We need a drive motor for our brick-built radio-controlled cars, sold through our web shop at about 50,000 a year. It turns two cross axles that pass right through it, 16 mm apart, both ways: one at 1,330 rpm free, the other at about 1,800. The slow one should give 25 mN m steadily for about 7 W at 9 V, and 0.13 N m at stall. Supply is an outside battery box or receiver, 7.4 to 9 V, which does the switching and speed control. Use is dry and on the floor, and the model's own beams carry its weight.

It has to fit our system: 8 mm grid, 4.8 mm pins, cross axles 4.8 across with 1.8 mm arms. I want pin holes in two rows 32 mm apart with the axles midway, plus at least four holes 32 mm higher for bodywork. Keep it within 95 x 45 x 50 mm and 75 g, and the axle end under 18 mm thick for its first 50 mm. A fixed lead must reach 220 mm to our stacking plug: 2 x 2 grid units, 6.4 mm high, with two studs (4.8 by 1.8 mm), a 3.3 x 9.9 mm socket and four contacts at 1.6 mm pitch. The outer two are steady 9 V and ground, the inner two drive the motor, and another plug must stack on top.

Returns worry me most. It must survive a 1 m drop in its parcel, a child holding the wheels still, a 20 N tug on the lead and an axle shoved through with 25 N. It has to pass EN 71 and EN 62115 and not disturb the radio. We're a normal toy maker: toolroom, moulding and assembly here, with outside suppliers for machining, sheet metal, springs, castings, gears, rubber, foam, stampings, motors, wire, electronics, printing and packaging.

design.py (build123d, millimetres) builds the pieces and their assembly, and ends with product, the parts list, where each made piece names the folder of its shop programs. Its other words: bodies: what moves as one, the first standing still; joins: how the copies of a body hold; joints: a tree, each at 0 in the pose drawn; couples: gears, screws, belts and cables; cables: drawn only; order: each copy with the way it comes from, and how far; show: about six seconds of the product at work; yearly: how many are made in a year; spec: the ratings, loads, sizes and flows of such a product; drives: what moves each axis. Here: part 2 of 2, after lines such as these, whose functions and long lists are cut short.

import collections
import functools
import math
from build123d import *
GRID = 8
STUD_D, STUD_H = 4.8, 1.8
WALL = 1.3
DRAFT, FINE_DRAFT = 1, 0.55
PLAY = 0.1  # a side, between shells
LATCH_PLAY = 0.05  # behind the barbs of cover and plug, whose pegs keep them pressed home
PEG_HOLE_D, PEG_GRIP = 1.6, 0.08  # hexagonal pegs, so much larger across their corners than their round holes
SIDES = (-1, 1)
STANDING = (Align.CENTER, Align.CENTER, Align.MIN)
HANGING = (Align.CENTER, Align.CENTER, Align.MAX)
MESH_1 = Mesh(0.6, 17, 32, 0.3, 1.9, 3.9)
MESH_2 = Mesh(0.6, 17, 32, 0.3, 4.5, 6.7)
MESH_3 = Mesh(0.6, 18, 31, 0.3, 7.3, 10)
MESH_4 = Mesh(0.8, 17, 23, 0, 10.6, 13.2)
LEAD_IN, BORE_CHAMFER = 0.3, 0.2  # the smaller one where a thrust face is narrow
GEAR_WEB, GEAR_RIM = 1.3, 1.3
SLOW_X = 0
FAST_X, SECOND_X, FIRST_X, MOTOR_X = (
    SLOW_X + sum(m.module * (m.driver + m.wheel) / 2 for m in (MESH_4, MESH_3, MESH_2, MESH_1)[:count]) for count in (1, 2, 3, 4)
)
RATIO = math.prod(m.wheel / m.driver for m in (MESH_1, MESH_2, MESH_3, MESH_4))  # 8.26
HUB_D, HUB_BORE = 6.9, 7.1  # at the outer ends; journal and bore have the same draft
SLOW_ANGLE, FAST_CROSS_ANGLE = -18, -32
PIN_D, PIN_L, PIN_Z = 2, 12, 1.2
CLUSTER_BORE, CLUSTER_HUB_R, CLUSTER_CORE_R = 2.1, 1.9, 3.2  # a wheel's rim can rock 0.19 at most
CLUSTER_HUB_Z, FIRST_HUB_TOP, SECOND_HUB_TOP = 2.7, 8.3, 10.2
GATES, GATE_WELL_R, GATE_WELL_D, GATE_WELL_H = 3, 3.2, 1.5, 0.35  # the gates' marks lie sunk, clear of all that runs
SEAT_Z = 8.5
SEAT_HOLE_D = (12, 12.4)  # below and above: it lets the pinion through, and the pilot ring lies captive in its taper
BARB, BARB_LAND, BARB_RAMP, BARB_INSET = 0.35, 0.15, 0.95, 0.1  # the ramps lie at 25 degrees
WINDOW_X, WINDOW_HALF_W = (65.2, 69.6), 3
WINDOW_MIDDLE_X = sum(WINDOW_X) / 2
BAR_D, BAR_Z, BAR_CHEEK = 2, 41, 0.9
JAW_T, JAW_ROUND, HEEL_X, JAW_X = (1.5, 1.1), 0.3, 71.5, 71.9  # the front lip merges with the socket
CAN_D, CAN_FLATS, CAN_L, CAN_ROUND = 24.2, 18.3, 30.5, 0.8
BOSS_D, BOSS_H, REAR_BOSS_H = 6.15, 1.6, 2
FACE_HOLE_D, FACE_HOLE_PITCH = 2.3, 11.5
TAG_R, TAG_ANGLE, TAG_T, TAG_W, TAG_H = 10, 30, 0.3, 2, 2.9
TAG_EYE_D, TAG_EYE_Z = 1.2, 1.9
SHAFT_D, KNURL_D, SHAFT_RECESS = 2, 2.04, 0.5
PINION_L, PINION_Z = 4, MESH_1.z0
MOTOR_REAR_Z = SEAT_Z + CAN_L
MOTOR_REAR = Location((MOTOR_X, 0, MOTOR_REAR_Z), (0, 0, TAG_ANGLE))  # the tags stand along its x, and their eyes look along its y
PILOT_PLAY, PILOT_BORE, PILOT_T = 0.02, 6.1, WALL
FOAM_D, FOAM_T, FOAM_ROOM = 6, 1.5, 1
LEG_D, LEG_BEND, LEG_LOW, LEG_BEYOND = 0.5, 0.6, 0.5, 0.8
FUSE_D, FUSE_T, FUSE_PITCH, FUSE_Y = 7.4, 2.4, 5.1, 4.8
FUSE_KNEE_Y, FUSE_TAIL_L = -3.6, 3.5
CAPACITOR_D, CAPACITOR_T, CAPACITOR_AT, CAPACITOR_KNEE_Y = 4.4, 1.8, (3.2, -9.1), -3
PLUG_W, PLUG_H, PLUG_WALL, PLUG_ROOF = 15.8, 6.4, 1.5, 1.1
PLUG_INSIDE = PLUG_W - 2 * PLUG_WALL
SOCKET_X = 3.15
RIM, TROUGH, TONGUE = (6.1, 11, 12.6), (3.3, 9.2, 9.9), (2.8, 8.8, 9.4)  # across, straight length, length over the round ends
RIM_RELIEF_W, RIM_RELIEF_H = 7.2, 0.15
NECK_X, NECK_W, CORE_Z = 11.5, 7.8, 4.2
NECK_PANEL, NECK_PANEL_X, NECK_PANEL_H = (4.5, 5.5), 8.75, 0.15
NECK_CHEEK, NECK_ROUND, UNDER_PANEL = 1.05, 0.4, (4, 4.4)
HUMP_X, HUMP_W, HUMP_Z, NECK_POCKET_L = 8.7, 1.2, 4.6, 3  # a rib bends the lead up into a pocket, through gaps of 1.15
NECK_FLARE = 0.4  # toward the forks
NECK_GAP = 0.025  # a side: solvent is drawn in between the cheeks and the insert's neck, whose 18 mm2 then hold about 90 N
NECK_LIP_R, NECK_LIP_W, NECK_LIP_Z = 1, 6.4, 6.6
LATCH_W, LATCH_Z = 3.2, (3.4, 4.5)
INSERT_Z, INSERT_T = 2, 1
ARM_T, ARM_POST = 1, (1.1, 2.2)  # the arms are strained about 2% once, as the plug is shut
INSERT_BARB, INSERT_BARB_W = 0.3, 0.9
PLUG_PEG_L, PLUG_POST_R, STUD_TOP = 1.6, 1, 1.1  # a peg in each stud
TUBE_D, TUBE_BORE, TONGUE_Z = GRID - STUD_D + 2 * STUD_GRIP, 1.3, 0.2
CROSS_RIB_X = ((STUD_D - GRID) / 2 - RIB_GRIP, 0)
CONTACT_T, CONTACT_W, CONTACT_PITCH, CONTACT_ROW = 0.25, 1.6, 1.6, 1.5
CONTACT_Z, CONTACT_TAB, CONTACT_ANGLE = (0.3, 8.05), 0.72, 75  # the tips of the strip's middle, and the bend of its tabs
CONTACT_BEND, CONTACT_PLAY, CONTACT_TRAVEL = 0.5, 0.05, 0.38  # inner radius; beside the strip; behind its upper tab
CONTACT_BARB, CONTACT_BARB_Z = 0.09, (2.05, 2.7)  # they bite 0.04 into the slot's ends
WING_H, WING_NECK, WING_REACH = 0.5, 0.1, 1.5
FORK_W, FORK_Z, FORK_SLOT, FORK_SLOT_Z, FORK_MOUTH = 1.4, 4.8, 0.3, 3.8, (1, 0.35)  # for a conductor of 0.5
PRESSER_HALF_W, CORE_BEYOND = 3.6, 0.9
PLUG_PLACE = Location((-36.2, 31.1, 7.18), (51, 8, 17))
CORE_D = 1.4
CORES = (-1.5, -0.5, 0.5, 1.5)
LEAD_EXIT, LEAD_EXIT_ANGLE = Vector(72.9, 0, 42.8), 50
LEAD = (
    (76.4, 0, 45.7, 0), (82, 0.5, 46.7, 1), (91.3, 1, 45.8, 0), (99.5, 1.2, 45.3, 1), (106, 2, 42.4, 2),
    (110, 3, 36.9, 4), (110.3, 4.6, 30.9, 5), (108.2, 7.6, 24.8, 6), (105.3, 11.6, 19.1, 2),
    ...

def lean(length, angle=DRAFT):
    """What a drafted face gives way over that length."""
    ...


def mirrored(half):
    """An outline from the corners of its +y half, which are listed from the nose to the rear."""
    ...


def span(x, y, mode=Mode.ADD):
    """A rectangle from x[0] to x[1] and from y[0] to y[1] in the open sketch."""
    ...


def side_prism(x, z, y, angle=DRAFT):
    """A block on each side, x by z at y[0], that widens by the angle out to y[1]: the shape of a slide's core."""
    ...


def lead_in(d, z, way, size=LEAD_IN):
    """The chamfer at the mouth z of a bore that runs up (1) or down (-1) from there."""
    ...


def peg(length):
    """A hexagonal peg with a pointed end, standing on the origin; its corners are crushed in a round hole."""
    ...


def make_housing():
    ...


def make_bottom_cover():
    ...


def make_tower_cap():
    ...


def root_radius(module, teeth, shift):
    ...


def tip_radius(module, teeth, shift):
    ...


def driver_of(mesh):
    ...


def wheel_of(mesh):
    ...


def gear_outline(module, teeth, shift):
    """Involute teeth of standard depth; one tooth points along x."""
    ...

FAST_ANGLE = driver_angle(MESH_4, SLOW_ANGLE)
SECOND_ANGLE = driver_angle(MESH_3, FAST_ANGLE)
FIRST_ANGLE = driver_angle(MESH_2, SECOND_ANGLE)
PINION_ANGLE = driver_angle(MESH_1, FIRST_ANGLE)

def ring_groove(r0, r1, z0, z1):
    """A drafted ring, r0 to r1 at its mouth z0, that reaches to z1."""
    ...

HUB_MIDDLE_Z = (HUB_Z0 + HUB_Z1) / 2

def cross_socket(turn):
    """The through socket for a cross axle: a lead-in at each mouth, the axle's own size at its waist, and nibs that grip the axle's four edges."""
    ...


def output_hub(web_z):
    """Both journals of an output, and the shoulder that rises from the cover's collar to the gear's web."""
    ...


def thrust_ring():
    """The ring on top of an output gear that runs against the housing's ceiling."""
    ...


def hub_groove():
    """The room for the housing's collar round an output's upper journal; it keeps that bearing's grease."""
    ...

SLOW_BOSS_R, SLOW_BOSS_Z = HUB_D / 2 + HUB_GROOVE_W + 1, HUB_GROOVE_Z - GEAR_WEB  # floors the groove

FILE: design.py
@functools.cache
def make_slow_output_gear():
    wheel, z0, z1 = wheel_of(MESH_4), MESH_4.z0, MESH_4.z1
    with BuildPart() as gear:
        with BuildSketch(Plane.XY.offset(z0)):
            add(gear_outline(*wheel))
        extrude(amount=z1 - z0)
        with Locations((0, 0, SLOW_BOSS_Z)):
            Cone(SLOW_BOSS_R - lean(z0 - SLOW_BOSS_Z), SLOW_BOSS_R, z0 - SLOW_BOSS_Z, align=STANDING)
        add(thrust_ring())
        add(hub_groove(), mode=Mode.SUBTRACT)
        add(output_hub(SLOW_BOSS_Z))
        add(ring_groove(SLOW_BOSS_R, root_radius(*wheel) - GEAR_RIM, z0, z1 - GEAR_WEB), mode=Mode.SUBTRACT)
        add(cross_socket(0), mode=Mode.SUBTRACT)
    return gear.part


@functools.cache
def make_fast_output_gear():
    wheel, z0, z1 = wheel_of(MESH_3), MESH_3.z0, MESH_3.z1
    with BuildPart() as gear:
        with BuildSketch(Plane.XY.offset(z0)):
            add(gear_outline(*wheel))
        extrude(amount=z1 - z0)
        with BuildSketch(Plane.XY.offset(z1)):
            add(gear_outline(*driver_of(MESH_4)))
        extrude(amount=MESH_4.z1 - z1)
        add(thrust_ring())
        add(ring_groove(HUB_D / 2, root_radius(*wheel) - GEAR_RIM, z0, z1 - GEAR_WEB), mode=Mode.SUBTRACT)
        add(hub_groove(), mode=Mode.SUBTRACT)
        add(output_hub(z1 - GEAR_WEB))
        add(cross_socket(FAST_CROSS_ANGLE - FAST_ANGLE), mode=Mode.SUBTRACT)
    return gear.part


def cluster_gear(wheel_mesh, pinion_mesh, hub_top):
    """A wheel with the next mesh's pinion on top of it, cored from below round a long hub."""
    wheel, z0, z1 = wheel_of(wheel_mesh), wheel_mesh.z0, wheel_mesh.z1
    top, web_z = pinion_mesh.z1, z1 - GEAR_WEB
    core_z = top - GEAR_WEB
    with BuildPart() as gear:
        with BuildSketch(Plane.XY.offset(z0)):
            add(gear_outline(*wheel))
        extrude(amount=z1 - z0)
        with BuildSketch(Plane.XY.offset(z1)):
            add(gear_outline(*driver_of(pinion_mesh)))
        extrude(amount=top - z1)
        with Locations((0, 0, z0)):
            Cylinder(root_radius(*wheel) - GEAR_RIM, web_z - z0, align=STANDING, mode=Mode.SUBTRACT)
        with Locations((0, 0, web_z)):
            Cone(CLUSTER_CORE_R, CLUSTER_CORE_R - lean(core_z - web_z), core_z - web_z, align=STANDING, mode=Mode.SUBTRACT)
        with Locations((0, 0, CLUSTER_HUB_Z)):
            Cone(CLUSTER_HUB_R, CLUSTER_HUB_R + lean(core_z - CLUSTER_HUB_Z), core_z - CLUSTER_HUB_Z, align=STANDING)
            Cylinder(CLUSTER_HUB_R, hub_top - CLUSTER_HUB_Z, align=STANDING)
            Cylinder(CLUSTER_BORE / 2, hub_top - CLUSTER_HUB_Z, align=STANDING, mode=Mode.SUBTRACT)
        add(lead_in(CLUSTER_BORE, hub_top, -1, BORE_CHAMFER), mode=Mode.SUBTRACT)
    return gear.part


@functools.cache
def make_first_cluster_gear():
    """Gated on its web, deep in the recess."""
    return cluster_gear(MESH_1, MESH_2, FIRST_HUB_TOP)


@functools.cache
def make_second_cluster_gear():
    """The first wheel runs under its web, so it is gated in wells in the pinion's end face."""
    with BuildPart() as gear:
        add(cluster_gear(MESH_2, MESH_3, SECOND_HUB_TOP))
        with Locations((0, 0, MESH_3.z1)), PolarLocations(GATE_WELL_R, GATES):
            Cone(GATE_WELL_D / 2 - GATE_WELL_H / 2, GATE_WELL_D / 2, GATE_WELL_H, align=HANGING, mode=Mode.SUBTRACT)
    return gear.part


def make_pinion():
    tip_r = tip_radius(*driver_of(MESH_1))
    with BuildPart() as pinion:
        with BuildSketch():
            add(gear_outline(*driver_of(MESH_1)))
            Circle(SHAFT_D / 2, mode=Mode.SUBTRACT)
        extrude(amount=PINION_L)
        with BuildSketch(Plane.XZ):  # the teeth are chamfered at the end that slides into mesh
            Polygon((tip_r - LEAD_IN, 0), (tip_r + LEAD_IN, 0), (tip_r + LEAD_IN, 2 * LEAD_IN), align=None)
        revolve(axis=Axis.Z, mode=Mode.SUBTRACT)
        add(lead_in(SHAFT_D, PINION_L, -1, BORE_CHAMFER), mode=Mode.SUBTRACT)
    return pinion.part


def make_gear_pin():
    with BuildPart() as pin:
        Cylinder(PIN_D / 2, PIN_L, align=STANDING)
        chamfer(pin.edges().filter_by(GeomType.CIRCLE), 0.2)
    return pin.part


# ---------------------------------------------------------------- motor, fuse and capacitor


def make_motor():
    """Can, end cap and tags; the front face lies on z = 0 and the shaft points down."""
    with BuildPart() as motor:
        with BuildSketch():
            Circle(CAN_D / 2)
            Rectangle(CAN_D + 1, CAN_FLATS, mode=Mode.INTERSECT)
        extrude(amount=CAN_L)
        fillet(motor.faces().sort_by(Axis.Z)[0].edges(), CAN_ROUND)
        with Locations((0, 0, -BOSS_H)):
            Cylinder(BOSS_D / 2, BOSS_H + CAN_L + REAR_BOSS_H, align=STANDING)
            Cylinder(SHAFT_D / 2 + 0.02, BOSS_H + CAN_L + REAR_BOSS_H, align=STANDING, mode=Mode.SUBTRACT)
        with GridLocations(FACE_HOLE_PITCH, 0, 2, 1):
            Cylinder(FACE_HOLE_D / 2, 1, align=STANDING, mode=Mode.SUBTRACT)
        with Locations(Location((0, 0, CAN_L), (0, 0, TAG_ANGLE))), GridLocations(2 * TAG_R, 0, 2, 1):
            Box(TAG_W, TAG_T, TAG_H, align=STANDING)
            with Locations((0, 0, TAG_EYE_Z)):
                Cylinder(TAG_EYE_D / 2, 1, rotation=(90, 0, 0), mode=Mode.SUBTRACT)
    return motor.part


def make_motor_shaft():
    """The shaft, with the straight knurl that the pinion is pressed on."""
    with BuildPart() as shaft:
        with Locations((0, 0, PINION_Z - SEAT_Z)):
            Cylinder(SHAFT_D / 2, MOTOR_REAR_Z + REAR_BOSS_H - SHAFT_RECESS - PINION_Z, align=STANDING)
            Cylinder(KNURL_D / 2, PINION_L, align=STANDING)
        chamfer(shaft.faces().sort_by(Axis.Z)[0].edges(), 0.2)
    return shaft.part


def make_pilot_ring():
    with BuildPart() as ring:
        Cone(SEAT_HOLE_D[0] / 2 - PILOT_PLAY, SEAT_HOLE_D[1] / 2 - PILOT_PLAY, PILOT_T, align=STANDING)
        Cylinder(PILOT_BORE / 2, PILOT_T, align=STANDING, mode=Mode.SUBTRACT)
        add(lead_in(PILOT_BORE, PILOT_T, -1, BORE_CHAMFER), mode=Mode.SUBTRACT)
    return ring.part


def make_motor_pad():
    """Drawn at its free thickness."""
    with BuildPart() as pad:
        Cylinder(FOAM_D / 2, FOAM_T, align=STANDING)
    return pad.part


def leaded_disc(at, d, thickness, legs):
    """A dipped disc that lies on the motor's end cap, with its two formed legs."""
    with BuildPart() as part:
        with Locations(at):
            Cylinder(d / 2, thickness, align=STANDING)
        fillet(part.edges().filter_by(GeomType.CIRCLE), 0.6)
        for points in legs:
            with BuildLine() as path:
                if len(points) > 2:
                    FilletPolyline(points, radius=LEG_BEND)
                else:
                    Line(points)
            with BuildSketch(Plane(points[0], z_dir=Vector(points[1]) - Vector(points[0]))):
                Circle(LEG_D / 2)
            sweep(path=path.line)
    return part.part


IN_EYE = (TAG_EYE_D - LEG_D) / 2  # two legs lie side by side in an eye, each against its edge
FUSE_X = -TAG_R + IN_EYE + FUSE_PITCH / 2
FUSE_KNEE = Vector(FUSE_X + FUSE_PITCH / 2, FUSE_KNEE_Y, LEG_LOW)
FUSE_TAIL = FUSE_KNEE + Vector(FUSE_TAIL_L, 0).rotate(Axis.Z, -TAG_ANGLE)


def make_fuse():
    """One short leg passes through the front tag. The other lies on the end cap, where a core is lapped on to it."""
    to_tag = [(-TAG_R + IN_EYE, y, TAG_EYE_Z) for y in (FUSE_Y, -LEG_BEYOND)]
    return leaded_disc((FUSE_X, FUSE_Y), FUSE_D, FUSE_T, [to_tag, [(FUSE_KNEE.X, FUSE_Y, LEG_LOW), FUSE_KNEE, FUSE_TAIL]])


def make_capacitor():
    """Its sleeved legs lie on the end cap, rise beside the tags and pass through their eyes."""
    legs, low, rise_y = [], LEG_D / 2 + PLAY / 2, -2 * LEG_BEND
    for x in (-TAG_R - IN_EYE, TAG_R - IN_EYE):
        legs.append([(*CAPACITOR_AT, low), (x, CAPACITOR_KNEE_Y, low), (x, rise_y, low), (x, rise_y, TAG_EYE_Z), (x, LEG_BEYOND, TAG_EYE_Z)])
    return leaded_disc(CAPACITOR_AT, CAPACITOR_D, CAPACITOR_T, legs)


# ---------------------------------------------------------------- plug

PLUG_CEILING_Z = PLUG_H - PLUG_ROOF
PLATE_TOP_Z = INSERT_Z + INSERT_T
INSERT_HALF = PLUG_INSIDE / 2 - lean(PLUG_CEILING_Z, FINE_DRAFT) - PLAY / 2
ARM_END_X, ARM_Z = (GRID + LATCH_W) / 2 - PLAY, LATCH_Z[0] + LATCH_PLAY
CHANNEL_HALF_W = NECK_W / 2 - NECK_CHEEK
CHANNEL_Z = (CORE_Z - CORE_D / 2, CORE_Z + CORE_D / 2)
STUDS = [(-GRID / 2, side * GRID / 2) for side in SIDES]
TAB_RISE = lean(CONTACT_TAB, 90 - CONTACT_ANGLE)
TAB_REACH = CONTACT_TAB + CONTACT_T / 2 * math.cos(math.radians(CONTACT_ANGLE))
WING_Y = CONTACT_W / 2 + WING_NECK + CONTACT_BEND + CONTACT_T / 2
# one contact in line with each core, by turns on the socket's rear (1) and front (-1) wall
FRONT, REAR = -1, 1
ROWS = dict(zip(CORES, (REAR, FRONT, REAR, FRONT)))


def contact_places(row):
    return [Location((SOCKET_X + row * CONTACT_ROW, core * CONTACT_PITCH, 0)) for core in CORES if ROWS[core] == row]


def barrel(across, straight, length):
    """The outline of the contact socket and its tongue: straight sides and bulged ends."""
    x0, x1, y = SOCKET_X - across / 2, SOCKET_X + across / 2, straight / 2
    with BuildSketch() as outline:
        with BuildLine():
            for side in SIDES:
                ThreePointArc((x0, side * y), (SOCKET_X, side * length / 2), (x1, side * y))
            Line((x0, -y), (x0, y))
            Line((x1, -y), (x1, y))
        make_face()
        fillet(outline.vertices(), 0.4)
    return outline.sketch


def contact_slots(inward, outward, z, lead_in_z):
    """A slot for each contact, so far to both sides of its strip, with a lead-in at the end that the contact enters."""
    half = CONTACT_W / 2 + CONTACT_PLAY
    with BuildPart() as slots:
        for row in SIDES:
            for place in contact_places(row):
                x, y, _ = place.position
                outline = ((x - row * inward, x + row * outward), (y - half, y + half))
                with BuildSketch(Plane.XY.offset(z)):
                    span(*outline)
                extrude(amount=lead_in_z - z)
                way = math.copysign(1, lead_in_z - z)
                with BuildSketch(Plane.XY.offset(lead_in_z - way * LEAD_IN)):
                    span(*outline)
                extrude(amount=LEAD_IN, dir=(0, 0, way), taper=-30)
    return slots.part


def channel_plan(gap=0):
    """The lead's way between the neck's cheeks."""
    y = CHANNEL_HALF_W - gap
    with BuildSketch() as plan:
        Polygon(mirrored([(INSERT_HALF, y + NECK_FLARE), (PLUG_W / 2, y), (NECK_X, y)]), align=None)
    return plan.sketch


def neck_notch():
    """The gap in the shell's rear wall for the neck of the plug below."""
    with BuildPart() as notch:
        with BuildSketch():
            span((0, NECK_X + 1), (-NECK_W / 2 - PLAY, NECK_W / 2 + PLAY))
        extrude(amount=INSERT_Z, taper=FINE_DRAFT)
    return notch.part


@functools.cache
def make_plug_shell():
    top = PLUG_H + STUD_H
    with BuildPart() as shell:
        with BuildSketch():
            Rectangle(PLUG_W, PLUG_W)
        extrude(amount=PLUG_H, taper=FINE_DRAFT)
        with BuildSketch(Plane.XY.offset(INSERT_Z)) as neck:
            span((SOCKET_X + TROUGH[0] / 2, NECK_X), (-NECK_W / 2, NECK_W / 2))
            fillet(neck.vertices().group_by(Axis.X)[-1], NECK_ROUND)
        extrude(amount=top - INSERT_Z, taper=FINE_DRAFT)
        with Locations((NECK_X - 0.2, 0, NECK_LIP_Z)):
            Cylinder(NECK_LIP_R, NECK_LIP_W, rotation=(90, 0, 0))
        with BuildSketch(Plane.XY.offset(PLUG_H)):
            add(barrel(*RIM))
            with Locations((SOCKET_X - RIM[0] / 2, 0)):
                Rectangle(2 * RIM_RELIEF_H, RIM_RELIEF_W, mode=Mode.SUBTRACT)
        extrude(amount=STUD_H)
        with BuildSketch(Plane.XY.offset(PLUG_H)):
            add(barrel(*TROUGH))
        extrude(amount=STUD_H, mode=Mode.SUBTRACT)
        with BuildSketch(Plane.XY.offset(top)), Locations((NECK_PANEL_X, 0)):
            Rectangle(*NECK_PANEL)
        extrude(amount=-NECK_PANEL_H, mode=Mode.SUBTRACT)
        with BuildPart() as studs:
            with Locations([(x, y, PLUG_H) for x, y in STUDS]):
                Cylinder(STUD_D / 2, STUD_H, align=STANDING)
            fillet(studs.edges().group_by(Axis.Z)[-1], 0.15)

        with BuildSketch():
            Rectangle(PLUG_INSIDE, PLUG_INSIDE)
        extrude(amount=PLUG_CEILING_Z, taper=FINE_DRAFT, mode=Mode.SUBTRACT)
        add(neck_notch(), mode=Mode.SUBTRACT)
        for x in (-GRID / 2, GRID / 2):
            add(side_prism((x - LATCH_W / 2, x + LATCH_W / 2), LATCH_Z, (PLUG_INSIDE / 2 - 0.2, PLUG_W), 0), mode=Mode.SUBTRACT)

        # the lead's channel between the neck's cheeks, and its pocket
        with BuildSketch(Plane.XY.offset(INSERT_Z)):
            add(channel_plan())
            span((0, INSERT_HALF), (-PRESSER_HALF_W, PRESSER_HALF_W))
        extrude(amount=CHANNEL_Z[1] - INSERT_Z, mode=Mode.SUBTRACT)
        with BuildSketch(Plane.XY.offset(CHANNEL_Z[1])), Locations((HUMP_X, 0)):
            Rectangle(NECK_POCKET_L, 2 * CHANNEL_HALF_W)
        extrude(amount=top - WALL - CHANNEL_Z[1], mode=Mode.SUBTRACT)

        # a pad under the ceiling presses the cores into the contacts' forks as the plug is shut
        with BuildSketch(Plane.XY.offset(CHANNEL_Z[1])):
            span((-PLAY, PLUG_W / 2 - 1), (-PRESSER_HALF_W, PRESSER_HALF_W))
        extrude(amount=PLUG_CEILING_Z - CHANNEL_Z[1])
        add(contact_slots(CONTACT_T / 2 + CONTACT_PLAY, TAB_REACH + CONTACT_TRAVEL, top, CHANNEL_Z[1]), mode=Mode.SUBTRACT)
        with Locations([(x, y, PLUG_CEILING_Z) for x, y in STUDS]):
            Cylinder(PEG_HOLE_D / 2, top - STUD_TOP - PLUG_CEILING_Z, align=STANDING, mode=Mode.SUBTRACT)
            add(lead_in(PEG_HOLE_D, 0, 1, PLAY), mode=Mode.SUBTRACT)
    return shell.part


@functools.cache
def make_plug_insert():
    half = INSERT_HALF
    with BuildPart() as insert:
        with BuildSketch(Plane.XY.offset(INSERT_Z)):
            Rectangle(2 * half, 2 * half)
        extrude(amount=INSERT_T)

        # two posts end in pegs that are pressed into the shell's studs: they locate the insert and take the pull of unplugging
        post_h = PLUG_CEILING_Z - PLATE_TOP_Z
        with Locations([(x, y, PLUG_CEILING_Z) for x, y in STUDS]):
            Cone(PLUG_POST_R + lean(post_h, FINE_DRAFT), PLUG_POST_R, post_h, align=HANGING)
            add(peg(PLUG_PEG_L))

        # each side post stops on the shell's ceiling and carries two spring arms with a barb at the tip
        with BuildSketch(Plane.XY.offset(PLATE_TOP_Z)), Locations([(0, side * (half - ARM_POST[1] / 2)) for side in SIDES]):
            Rectangle(*ARM_POST)
        extrude(amount=post_h)
        with BuildPart():
            with BuildSketch(Plane.XY.offset(ARM_Z)):
                span((-ARM_END_X, ARM_END_X), (half - ARM_T, half))
            extrude(amount=PLUG_CEILING_Z - PLAY - ARM_Z)
            crest = PLUG_INSIDE / 2 - lean(LATCH_Z[0], FINE_DRAFT) + INSERT_BARB
            for side in SIDES:
                with BuildSketch(Plane.YZ.offset(side * ARM_END_X)):
                    Polygon((half, ARM_Z), (crest, ARM_Z), (crest, ARM_Z + BARB_LAND), (half, LATCH_Z[1] - PLAY), align=None)
                extrude(amount=-side * INSERT_BARB_W)
            mirror(about=Plane.XZ)

        # floor of the neck, with the rib that bends the lead up into the shell's pocket
        with BuildSketch(Plane.XY.offset(INSERT_Z)):
            add(channel_plan(NECK_GAP))
        extrude(amount=CHANNEL_Z[0] - INSERT_Z)
        with BuildSketch(Plane.XZ):
            span((HUMP_X - HUMP_W / 2, HUMP_X + HUMP_W / 2), (CHANNEL_Z[0], HUMP_Z - HUMP_W / 2))
            with Locations((HUMP_X, HUMP_Z - HUMP_W / 2)):
                Circle(HUMP_W / 2)
        extrude(amount=CHANNEL_HALF_W - NECK_GAP, both=True)
        with BuildSketch(Plane.XY.offset(INSERT_Z)), Locations((NECK_PANEL_X, 0)):
            Rectangle(*UNDER_PANEL)
        extrude(amount=NECK_PANEL_H, mode=Mode.SUBTRACT)

        # cross rib and tube grip two studs; the tongue enters the socket of the plug below
        with BuildSketch():
            span(CROSS_RIB_X, (-half, half))
            with Locations((-GRID / 2, 0)):
                Circle(TUBE_D / 2)
                Circle(TUBE_BORE / 2, mode=Mode.SUBTRACT)
        extrude(amount=INSERT_Z)
        with BuildSketch(Plane.XY.offset(TONGUE_Z)):
            add(barrel(*TONGUE))
        extrude(amount=INSERT_Z - TONGUE_Z)
        add(contact_slots(TAB_REACH, CONTACT_T / 2, 0, PLATE_TOP_Z), mode=Mode.SUBTRACT)
    return insert.part


def barbed_edge():
    """The corners of the barb on a contact's +y edge, as y and z; its ramp leads on the way down into the insert."""
    y, (z0, z1) = CONTACT_W / 2, CONTACT_BARB_Z
    return [(y, z0), (y + CONTACT_BARB, z1 - 2 * BARB_LAND), (y + CONTACT_BARB, z1), (y, z1)]


def fork_gap():
    """The corners of a fork's slot and mouth on its +y side, as y and z."""
    return [(FORK_SLOT / 2, FORK_SLOT_Z), (FORK_SLOT / 2, FORK_Z - FORK_MOUTH[1]), (FORK_MOUTH[0] / 2, FORK_Z)]


def both_sides(half):
    """An outline from the corners of its right half, which are listed upward."""
    return list(half) + [(-y, z) for y, z in half[::-1]]

def contact(row):
    """A Z-shaped leaf, pressed by two barbs into the insert, whose slot alone backs it: at the plate and at the lower tab.
    A wing, clear of the springing length, carries the fork that cuts through a core's insulation.
    In a stack two leaves pass each other by one thickness: the upper end gives 0.25 and presses with about 1.4 N at 400 MPa; the shell stops it at 0.38."""
    z0, z1 = CONTACT_Z
    radius, wing_top = CONTACT_BEND + CONTACT_T / 2, PLATE_TOP_Z + WING_H
    with BuildPart() as part:
        with BuildSketch(Plane.XZ):
            with BuildLine():
                FilletPolyline((-row * CONTACT_TAB, z0), (0, z0 + TAB_RISE), (0, z1 - TAB_RISE), (row * CONTACT_TAB, z1), radius=radius)
            trace(line_width=CONTACT_T)
        extrude(amount=CONTACT_W / 2, both=True)
        with BuildSketch(Plane.YZ):
            Polygon(both_sides(barbed_edge()), align=None)
        extrude(amount=CONTACT_T / 2, both=True)
        with BuildSketch(Plane.XY.offset(PLATE_TOP_Z)):
            with BuildLine():
                FilletPolyline((0, 0), (0, WING_Y), (WING_REACH, WING_Y), (WING_REACH, -FORK_W / 2), radius=radius)
            trace(line_width=CONTACT_T)
        extrude(amount=WING_H, dir=(0, 0, 1))
        with BuildSketch(Plane.YZ.offset(WING_REACH)):
            span((-FORK_W / 2, FORK_W / 2), (wing_top, FORK_Z))
            Polygon(both_sides(fork_gap()), align=None, mode=Mode.SUBTRACT)
        extrude(amount=CONTACT_T / 2, both=True)
    return part.part


def make_contact():
    return contact(FRONT)


def make_rear_contact():
    """The same blank, with its tabs bent the other way."""
    return contact(REAR)


# ---------------------------------------------------------------- lead


def waypoint(point, direction):
    return ["frame", [round(v, 2) for v in point], [round(v, 3) for v in Vector(direction).normalized()]]


def in_tower(core):
    """A core's way from its end under the cap, over the bar and under the rear lip to the notch."""
    y, r = core * CORE_D, CORE_D / 2
    down_x, up_x = WINDOW_X[0] + r - PLAY, WINDOW_X[1] - r + PLAY
    points = [
        waypoint((down_x, y, BAR_Z), (0, 0, 1)),
        waypoint((WINDOW_MIDDLE_X, y, BAR_Z + BAR_D / 2 + r), (1, 0, 0)),
        waypoint((up_x, y, BAR_Z + JAW_ROUND), (0.2, 0, -1)),
        waypoint((WINDOW_X[1] + JAW_T[1] / 2, y, BAR_Z - r), (1, 0, 0)),
        waypoint(LEAD_EXIT + Vector(0, y, 0), (1, 0, lean(1, LEAD_EXIT_ANGLE))),
    ]
    on_end_cap, low = Plane(MOTOR_REAR), MOTOR_REAR_Z + r
    side = math.copysign(1, core)
    fanned = waypoint((down_x, side * WINDOW_HALF_W, low), (0, -side, 0))
    if core == CORES[1]:  # round the cap's socket to the fuse's free leg
        return [waypoint(on_end_cap.from_local_coords((FUSE_KNEE + FUSE_TAIL) / 2 + Vector(0, 0, r - LEG_LOW)), (1, 0, 0)), fanned, *points]
    if core == CORES[2]:  # along the rear tag to its eye
        return [waypoint(on_end_cap.from_local_coords((TAG_R, TAG_T / 2 + r, TAG_EYE_Z)), -on_end_cap.x_dir), fanned, *points]
    return points


def in_plug(core):
    """A core's way from the plug's mouth, over the rib, to just beyond its contact's fork."""
    plug, y = Plane(PLUG_PLACE), core * CORE_D
    fork_x, fork_y = SOCKET_X + ROWS[core] * CONTACT_ROW + WING_REACH, core * CONTACT_PITCH
    rear_fork_x = SOCKET_X + CONTACT_ROW + WING_REACH
    way = [(NECK_X + 0.5, y, CORE_Z), (2 * HUMP_X - rear_fork_x, y, CORE_Z), (HUMP_X, y, HUMP_Z + CORE_D / 2), (rear_fork_x, fork_y, CORE_Z), (fork_x - CORE_BEYOND, fork_y, CORE_Z)]
    return [waypoint(plug.from_local_coords(point), -plug.x_dir) for point in way]


def core_path(core):
    """One core of the ribbon, from the tower to its contact in the plug."""
    mouth = PLUG_PLACE * Location((NECK_X, 0, CORE_Z))
    middle = [LEAD_EXIT, *(Vector(p[:3]) for p in LEAD), mouth.position]
    points, across = in_tower(core), Vector(0, 1, 0)
    for before, here, after, (*_, twist) in zip(middle, middle[1:], middle[2:], LEAD):
        along = ((here - before).normalized() + (after - here).normalized()).normalized()
        across = (across - along * across.dot(along)).normalized().rotate(Axis((0, 0, 0), along), twist)
        points.append(waypoint(here + across * core * CORE_D, along))
    return points + in_plug(-core)


if __name__ == "__main__":
    pin, front_contact, rear_contact = make_gear_pin(), make_contact(), make_rear_contact()
    assembly = Compound(children=[
        Location() * make_housing(),  # Housing-1
        Location() * make_bottom_cover(),  # Bottom cover-1
        Location() * make_tower_cap(),  # Tower cap-1
        Location((SLOW_X, 0, 0), (0, 0, SLOW_ANGLE)) * make_slow_output_gear(),  # Slow output gear-1
        Location((FAST_X, 0, 0), (0, 0, FAST_ANGLE)) * make_fast_output_gear(),  # Fast output gear-1
        Location((SECOND_X, 0, 0), (0, 0, SECOND_ANGLE)) * make_second_cluster_gear(),  # Second cluster gear-1
        Location((FIRST_X, 0, 0), (0, 0, FIRST_ANGLE)) * make_first_cluster_gear(),  # First cluster gear-1
        *[Location((x, 0, PIN_Z)) * pin for x in (FIRST_X, SECOND_X)],  # Gear pin
        Location((MOTOR_X, 0, PINION_Z), (0, 0, PINION_ANGLE)) * make_pinion(),  # Pinion-1
        Location((MOTOR_X, 0, SEAT_Z)) * make_motor(),  # Motor-1
        Location((MOTOR_X, 0, SEAT_Z)) * make_motor_shaft(),  # Motor shaft-1
        Location((MOTOR_X, 0, SEAT_Z - PILOT_T)) * make_pilot_ring(),  # Pilot ring-1
        Location((MOTOR_X, 0, MOTOR_REAR_Z + REAR_BOSS_H)) * make_motor_pad(),  # Motor pad-1
        MOTOR_REAR * make_fuse(),  # Fuse-1
        MOTOR_REAR * make_capacitor(),  # Capacitor-1
        PLUG_PLACE * make_plug_shell(),  # Plug shell-1
        PLUG_PLACE * make_plug_insert(),  # Plug insert-1
        *[PLUG_PLACE * place * front_contact for place in contact_places(FRONT)],  # Contact
        *[PLUG_PLACE * place * rear_contact for place in contact_places(REAR)],  # Rear contact
    ])

MOTOR = "brushed DC motor 280, 9 V, 11000 rpm, 0.2 A free, 3.2 A and 22 mN m stalled, knurled shaft 2 x 6.6"
FREE_RPM = 11000
UP, DOWN = [0, 0, 1], [0, 0, -1]
PLUG_UP = list(Plane(PLUG_PLACE).z_dir)
CONTACTS = ["Contact-1", "Contact-2", "Rear contact-1", "Rear contact-2"]
ALONG_EYES = Plane(MOTOR_REAR).y_dir * 2 * LEG_BEYOND


def axle(name, body, x):
    return {"name": name, "type": "hinge", "on": "frame", "moves": body, "at": [x, 0, HUB_MIDDLE_Z], "axis": UP}


def geared(driver, wheel, mesh, between):
    return {"follows": driver, "drive": wheel, "ratio": -mesh.wheel / mesh.driver, "between": between}


product = {
    "name": "L-shaped 9 V geared motor for brick models",
    "yearly": 50000,
    "pieces": {
        "Housing": {"folder": "housing", "material": "ABS", "finish": "black plastic"},
        "Bottom cover": {"folder": "bottom_cover", "material": "ABS", "finish": "black plastic"},
        "Tower cap": {"folder": "tower_cap", "material": "ABS", "finish": "black plastic"},
        "Slow output gear": {"folder": "slow_output_gear", "material": "acetal (POM)", "finish": "#d0121e plastic"},
        "Fast output gear": {"folder": "fast_output_gear", "material": "acetal (POM)", "finish": "#d0121e plastic"},
        "Second cluster gear": {"folder": "second_cluster_gear", "material": "PA6", "finish": "#e8e0c8 plastic"},
        "First cluster gear": {"folder": "first_cluster_gear", "material": "acetal (POM)", "finish": "white plastic"},
        "Pinion": {"folder": "pinion", "material": "brass C360", "finish": "brass"},
        "Plug shell": {"folder": "plug_shell", "material": "ABS", "finish": "#636666 plastic"},
        "Plug insert": {"folder": "plug_insert", "material": "ABS", "finish": "#636666 plastic"},
        "Contact": {"folder": "contact", "material": "phosphor bronze", "finish": "tin"},
        "Rear contact": {"folder": "rear_contact", "material": "phosphor bronze", "finish": "tin"},
        "Pilot ring": {"folder": "pilot_ring", "material": "acetal (POM)", "finish": "white plastic"},
        "Motor pad": {"folder": "motor_pad", "material": "foam", "finish": "black rubber"},
        "Gear pin": {"bought": f"ISO2338 {PIN_D}x{PIN_L}"},
        "Motor": {"bought": MOTOR, "material": "steel", "finish": "zinc steel", "grams": 34.5},
        "Motor shaft": {"bought": MOTOR, "material": "steel", "finish": "steel", "grams": 1},  # the armature's mass counts with the can
        "Fuse": {"bought": "resettable PTC fuse, radial, 16 V, holds 0.9 A, trips at 1.8 A", "material": "epoxy", "finish": "#d98a1c plastic", "grams": 0.3},
        "Capacitor": {"bought": "ceramic disc capacitor 100 nF 50 V", "material": "ceramic", "finish": "#b5532f paint", "grams": 0.15},
    },
    "bodies": {
        "frame": ["Housing-1"],
        "slow gear": ["Slow output gear-1"],
        "fast gear": ["Fast output gear-1"],
        "second gear": ["Second cluster gear-1"],
        "first gear": ["First cluster gear-1"],
        "rotor": ["Motor shaft-1", "Pinion-1"],
    },
    "joins": [
        ["Bottom cover-1", "Housing-1", "snap"],
        ["Bottom cover-1", "Housing-1", "press"],
        ["Tower cap-1", "Housing-1", "snap"],
        ["Gear pin-1", "Housing-1", "press"],
        ["Gear pin-2", "Housing-1", "press"],
        ["Pilot ring-1", "Motor-1", "press"],
        ["Pinion-1", "Motor shaft-1", "press"],
        ["Fuse-1", "Motor-1", "solder"],
        ["Fuse-1", "Motor-1", "glue"],
        ["Capacitor-1", "Motor-1", "solder"],
        ["Capacitor-1", "Motor-1", "glue"],
        ["Plug shell-1", "Plug insert-1", "glue"],
        ["Plug shell-1", "Plug insert-1", "press"],
        ["Plug shell-1", "Plug insert-1", "snap"],
        *[[name, "Plug insert-1", "press"] for name in CONTACTS],
    ],
    "joints": [
        axle("slow output", "slow gear", SLOW_X),
        axle("fast output", "fast gear", FAST_X),
        axle("second cluster", "second gear", SECOND_X),
        axle("first cluster", "first gear", FIRST_X),
        axle("motor", "rotor", MOTOR_X),
    ],
    "couples": [
        geared("fast output", "slow output", MESH_4, ["Fast output gear-1", "Slow output gear-1"]),
        geared("second cluster", "fast output", MESH_3, ["Second cluster gear-1", "Fast output gear-1"]),
        geared("first cluster", "second cluster", MESH_2, ["First cluster gear-1", "Second cluster gear-1"]),
        geared("motor", "first cluster", MESH_1, ["Pinion-1", "First cluster gear-1"]),
    ],
    # 22 mN m x 8.26 x 0.72 for four greased meshes gives 0.13 N m at stall; 1330 rpm free, and 1800 at the fast output
    "drives": [{"joint": "slow output", "by": ["Motor-1", "Motor shaft-1"], "rated": 0.025, "peak": 0.13, "speed": round(6 * FREE_RPM / RATIO), "brake": False}],
    # Supply: an outside battery box or receiver of 7.4 to 9 V, through the plug; it switches, reverses and pulses the drive.
    # The peak torque needs one that gives 3.2 A; the small ones limit at 0.75 to 1 A.
    # Drive rail, inner cores: 9 V, 0.8 A at the rated load, 3.2 A stalled. Rear contact-2 > fuse > front tag > motor > rear tag > Contact-1.
    # The capacitor lies across the two tags. The fuse is glued to the motor: it holds 0.9 A cold and less as that warms, so it cuts a lasting overload as well as a stall.
    # Steady rail, outer cores: 9 V and ground, passed up the stack by Rear contact-1 and Contact-2; these cores end blind under the cap, cut flush and lacquered.
    # The four cables are one PVC ribbon of 4 x 0.14 mm2. In the plug it is pressed unstripped into the contacts' forks;
    # at the motor one core is soldered in the rear tag's eye, and one is lapped on to the fuse's leg and sleeved
    "cables": [{"d": CORE_D, "finish": "black rubber", "through": core_path(core)} for core in CORES],
    # The housing lies upside down until its cover is on, and the train is greased before that.
    # The lead is threaded through the cap and soldered before the motor goes in, and laid on the forks before the plug is shut; the steps list only pieces
    "order": [
        {"put": ["Housing-1"]},
        {"put": ["Gear pin-1", "Gear pin-2"], "from": DOWN, "travel": 15},
        {"put": ["Slow output gear-1"], "from": DOWN, "travel": 20},
        {"put": ["Fast output gear-1"], "from": DOWN, "travel": 20},
        {"put": ["Second cluster gear-1"], "from": DOWN, "travel": 15},
        {"put": ["First cluster gear-1"], "from": DOWN, "travel": 15},
        {"put": ["Bottom cover-1"], "from": DOWN, "travel": 15},
        {"group": "motor", "steps": [
            {"put": ["Motor-1", "Motor shaft-1"]},
            {"put": ["Pilot ring-1"], "from": DOWN, "travel": 10},
            {"put": ["Pinion-1"], "from": DOWN, "travel": 10},
            {"put": ["Capacitor-1"], "path": [list(-ALONG_EYES), [0, 0, 10]]},
            {"put": ["Fuse-1"], "path": [list(ALONG_EYES), [0, 0, 10]]},
        ]},
        {"put": ["@motor"], "from": UP, "travel": 45},
        {"put": ["Motor pad-1"], "from": UP, "travel": 10},
        {"put": ["Tower cap-1"], "from": UP, "travel": 15},
        {"group": "plug", "steps": [
            {"put": ["Plug insert-1"]},
            {"put": CONTACTS, "from": PLUG_UP, "travel": 10},
            {"put": ["Plug shell-1"], "from": PLUG_UP, "travel": 12},
        ]},
        {"put": ["@plug"], "from": UP, "travel": 20},
    ],
    "show": [
        {"move": {"slow output": 720}, "seconds": 3.5, "steady": True},
        {"move": {"slow output": 360}, "seconds": 2.5},
    ],
    "spec": {
        "grams": 63,
        "volts": 9,
        "watts": 7,
        "loads": [{"joint": "slow output", "newton_metres": 0.13}],
    },
}
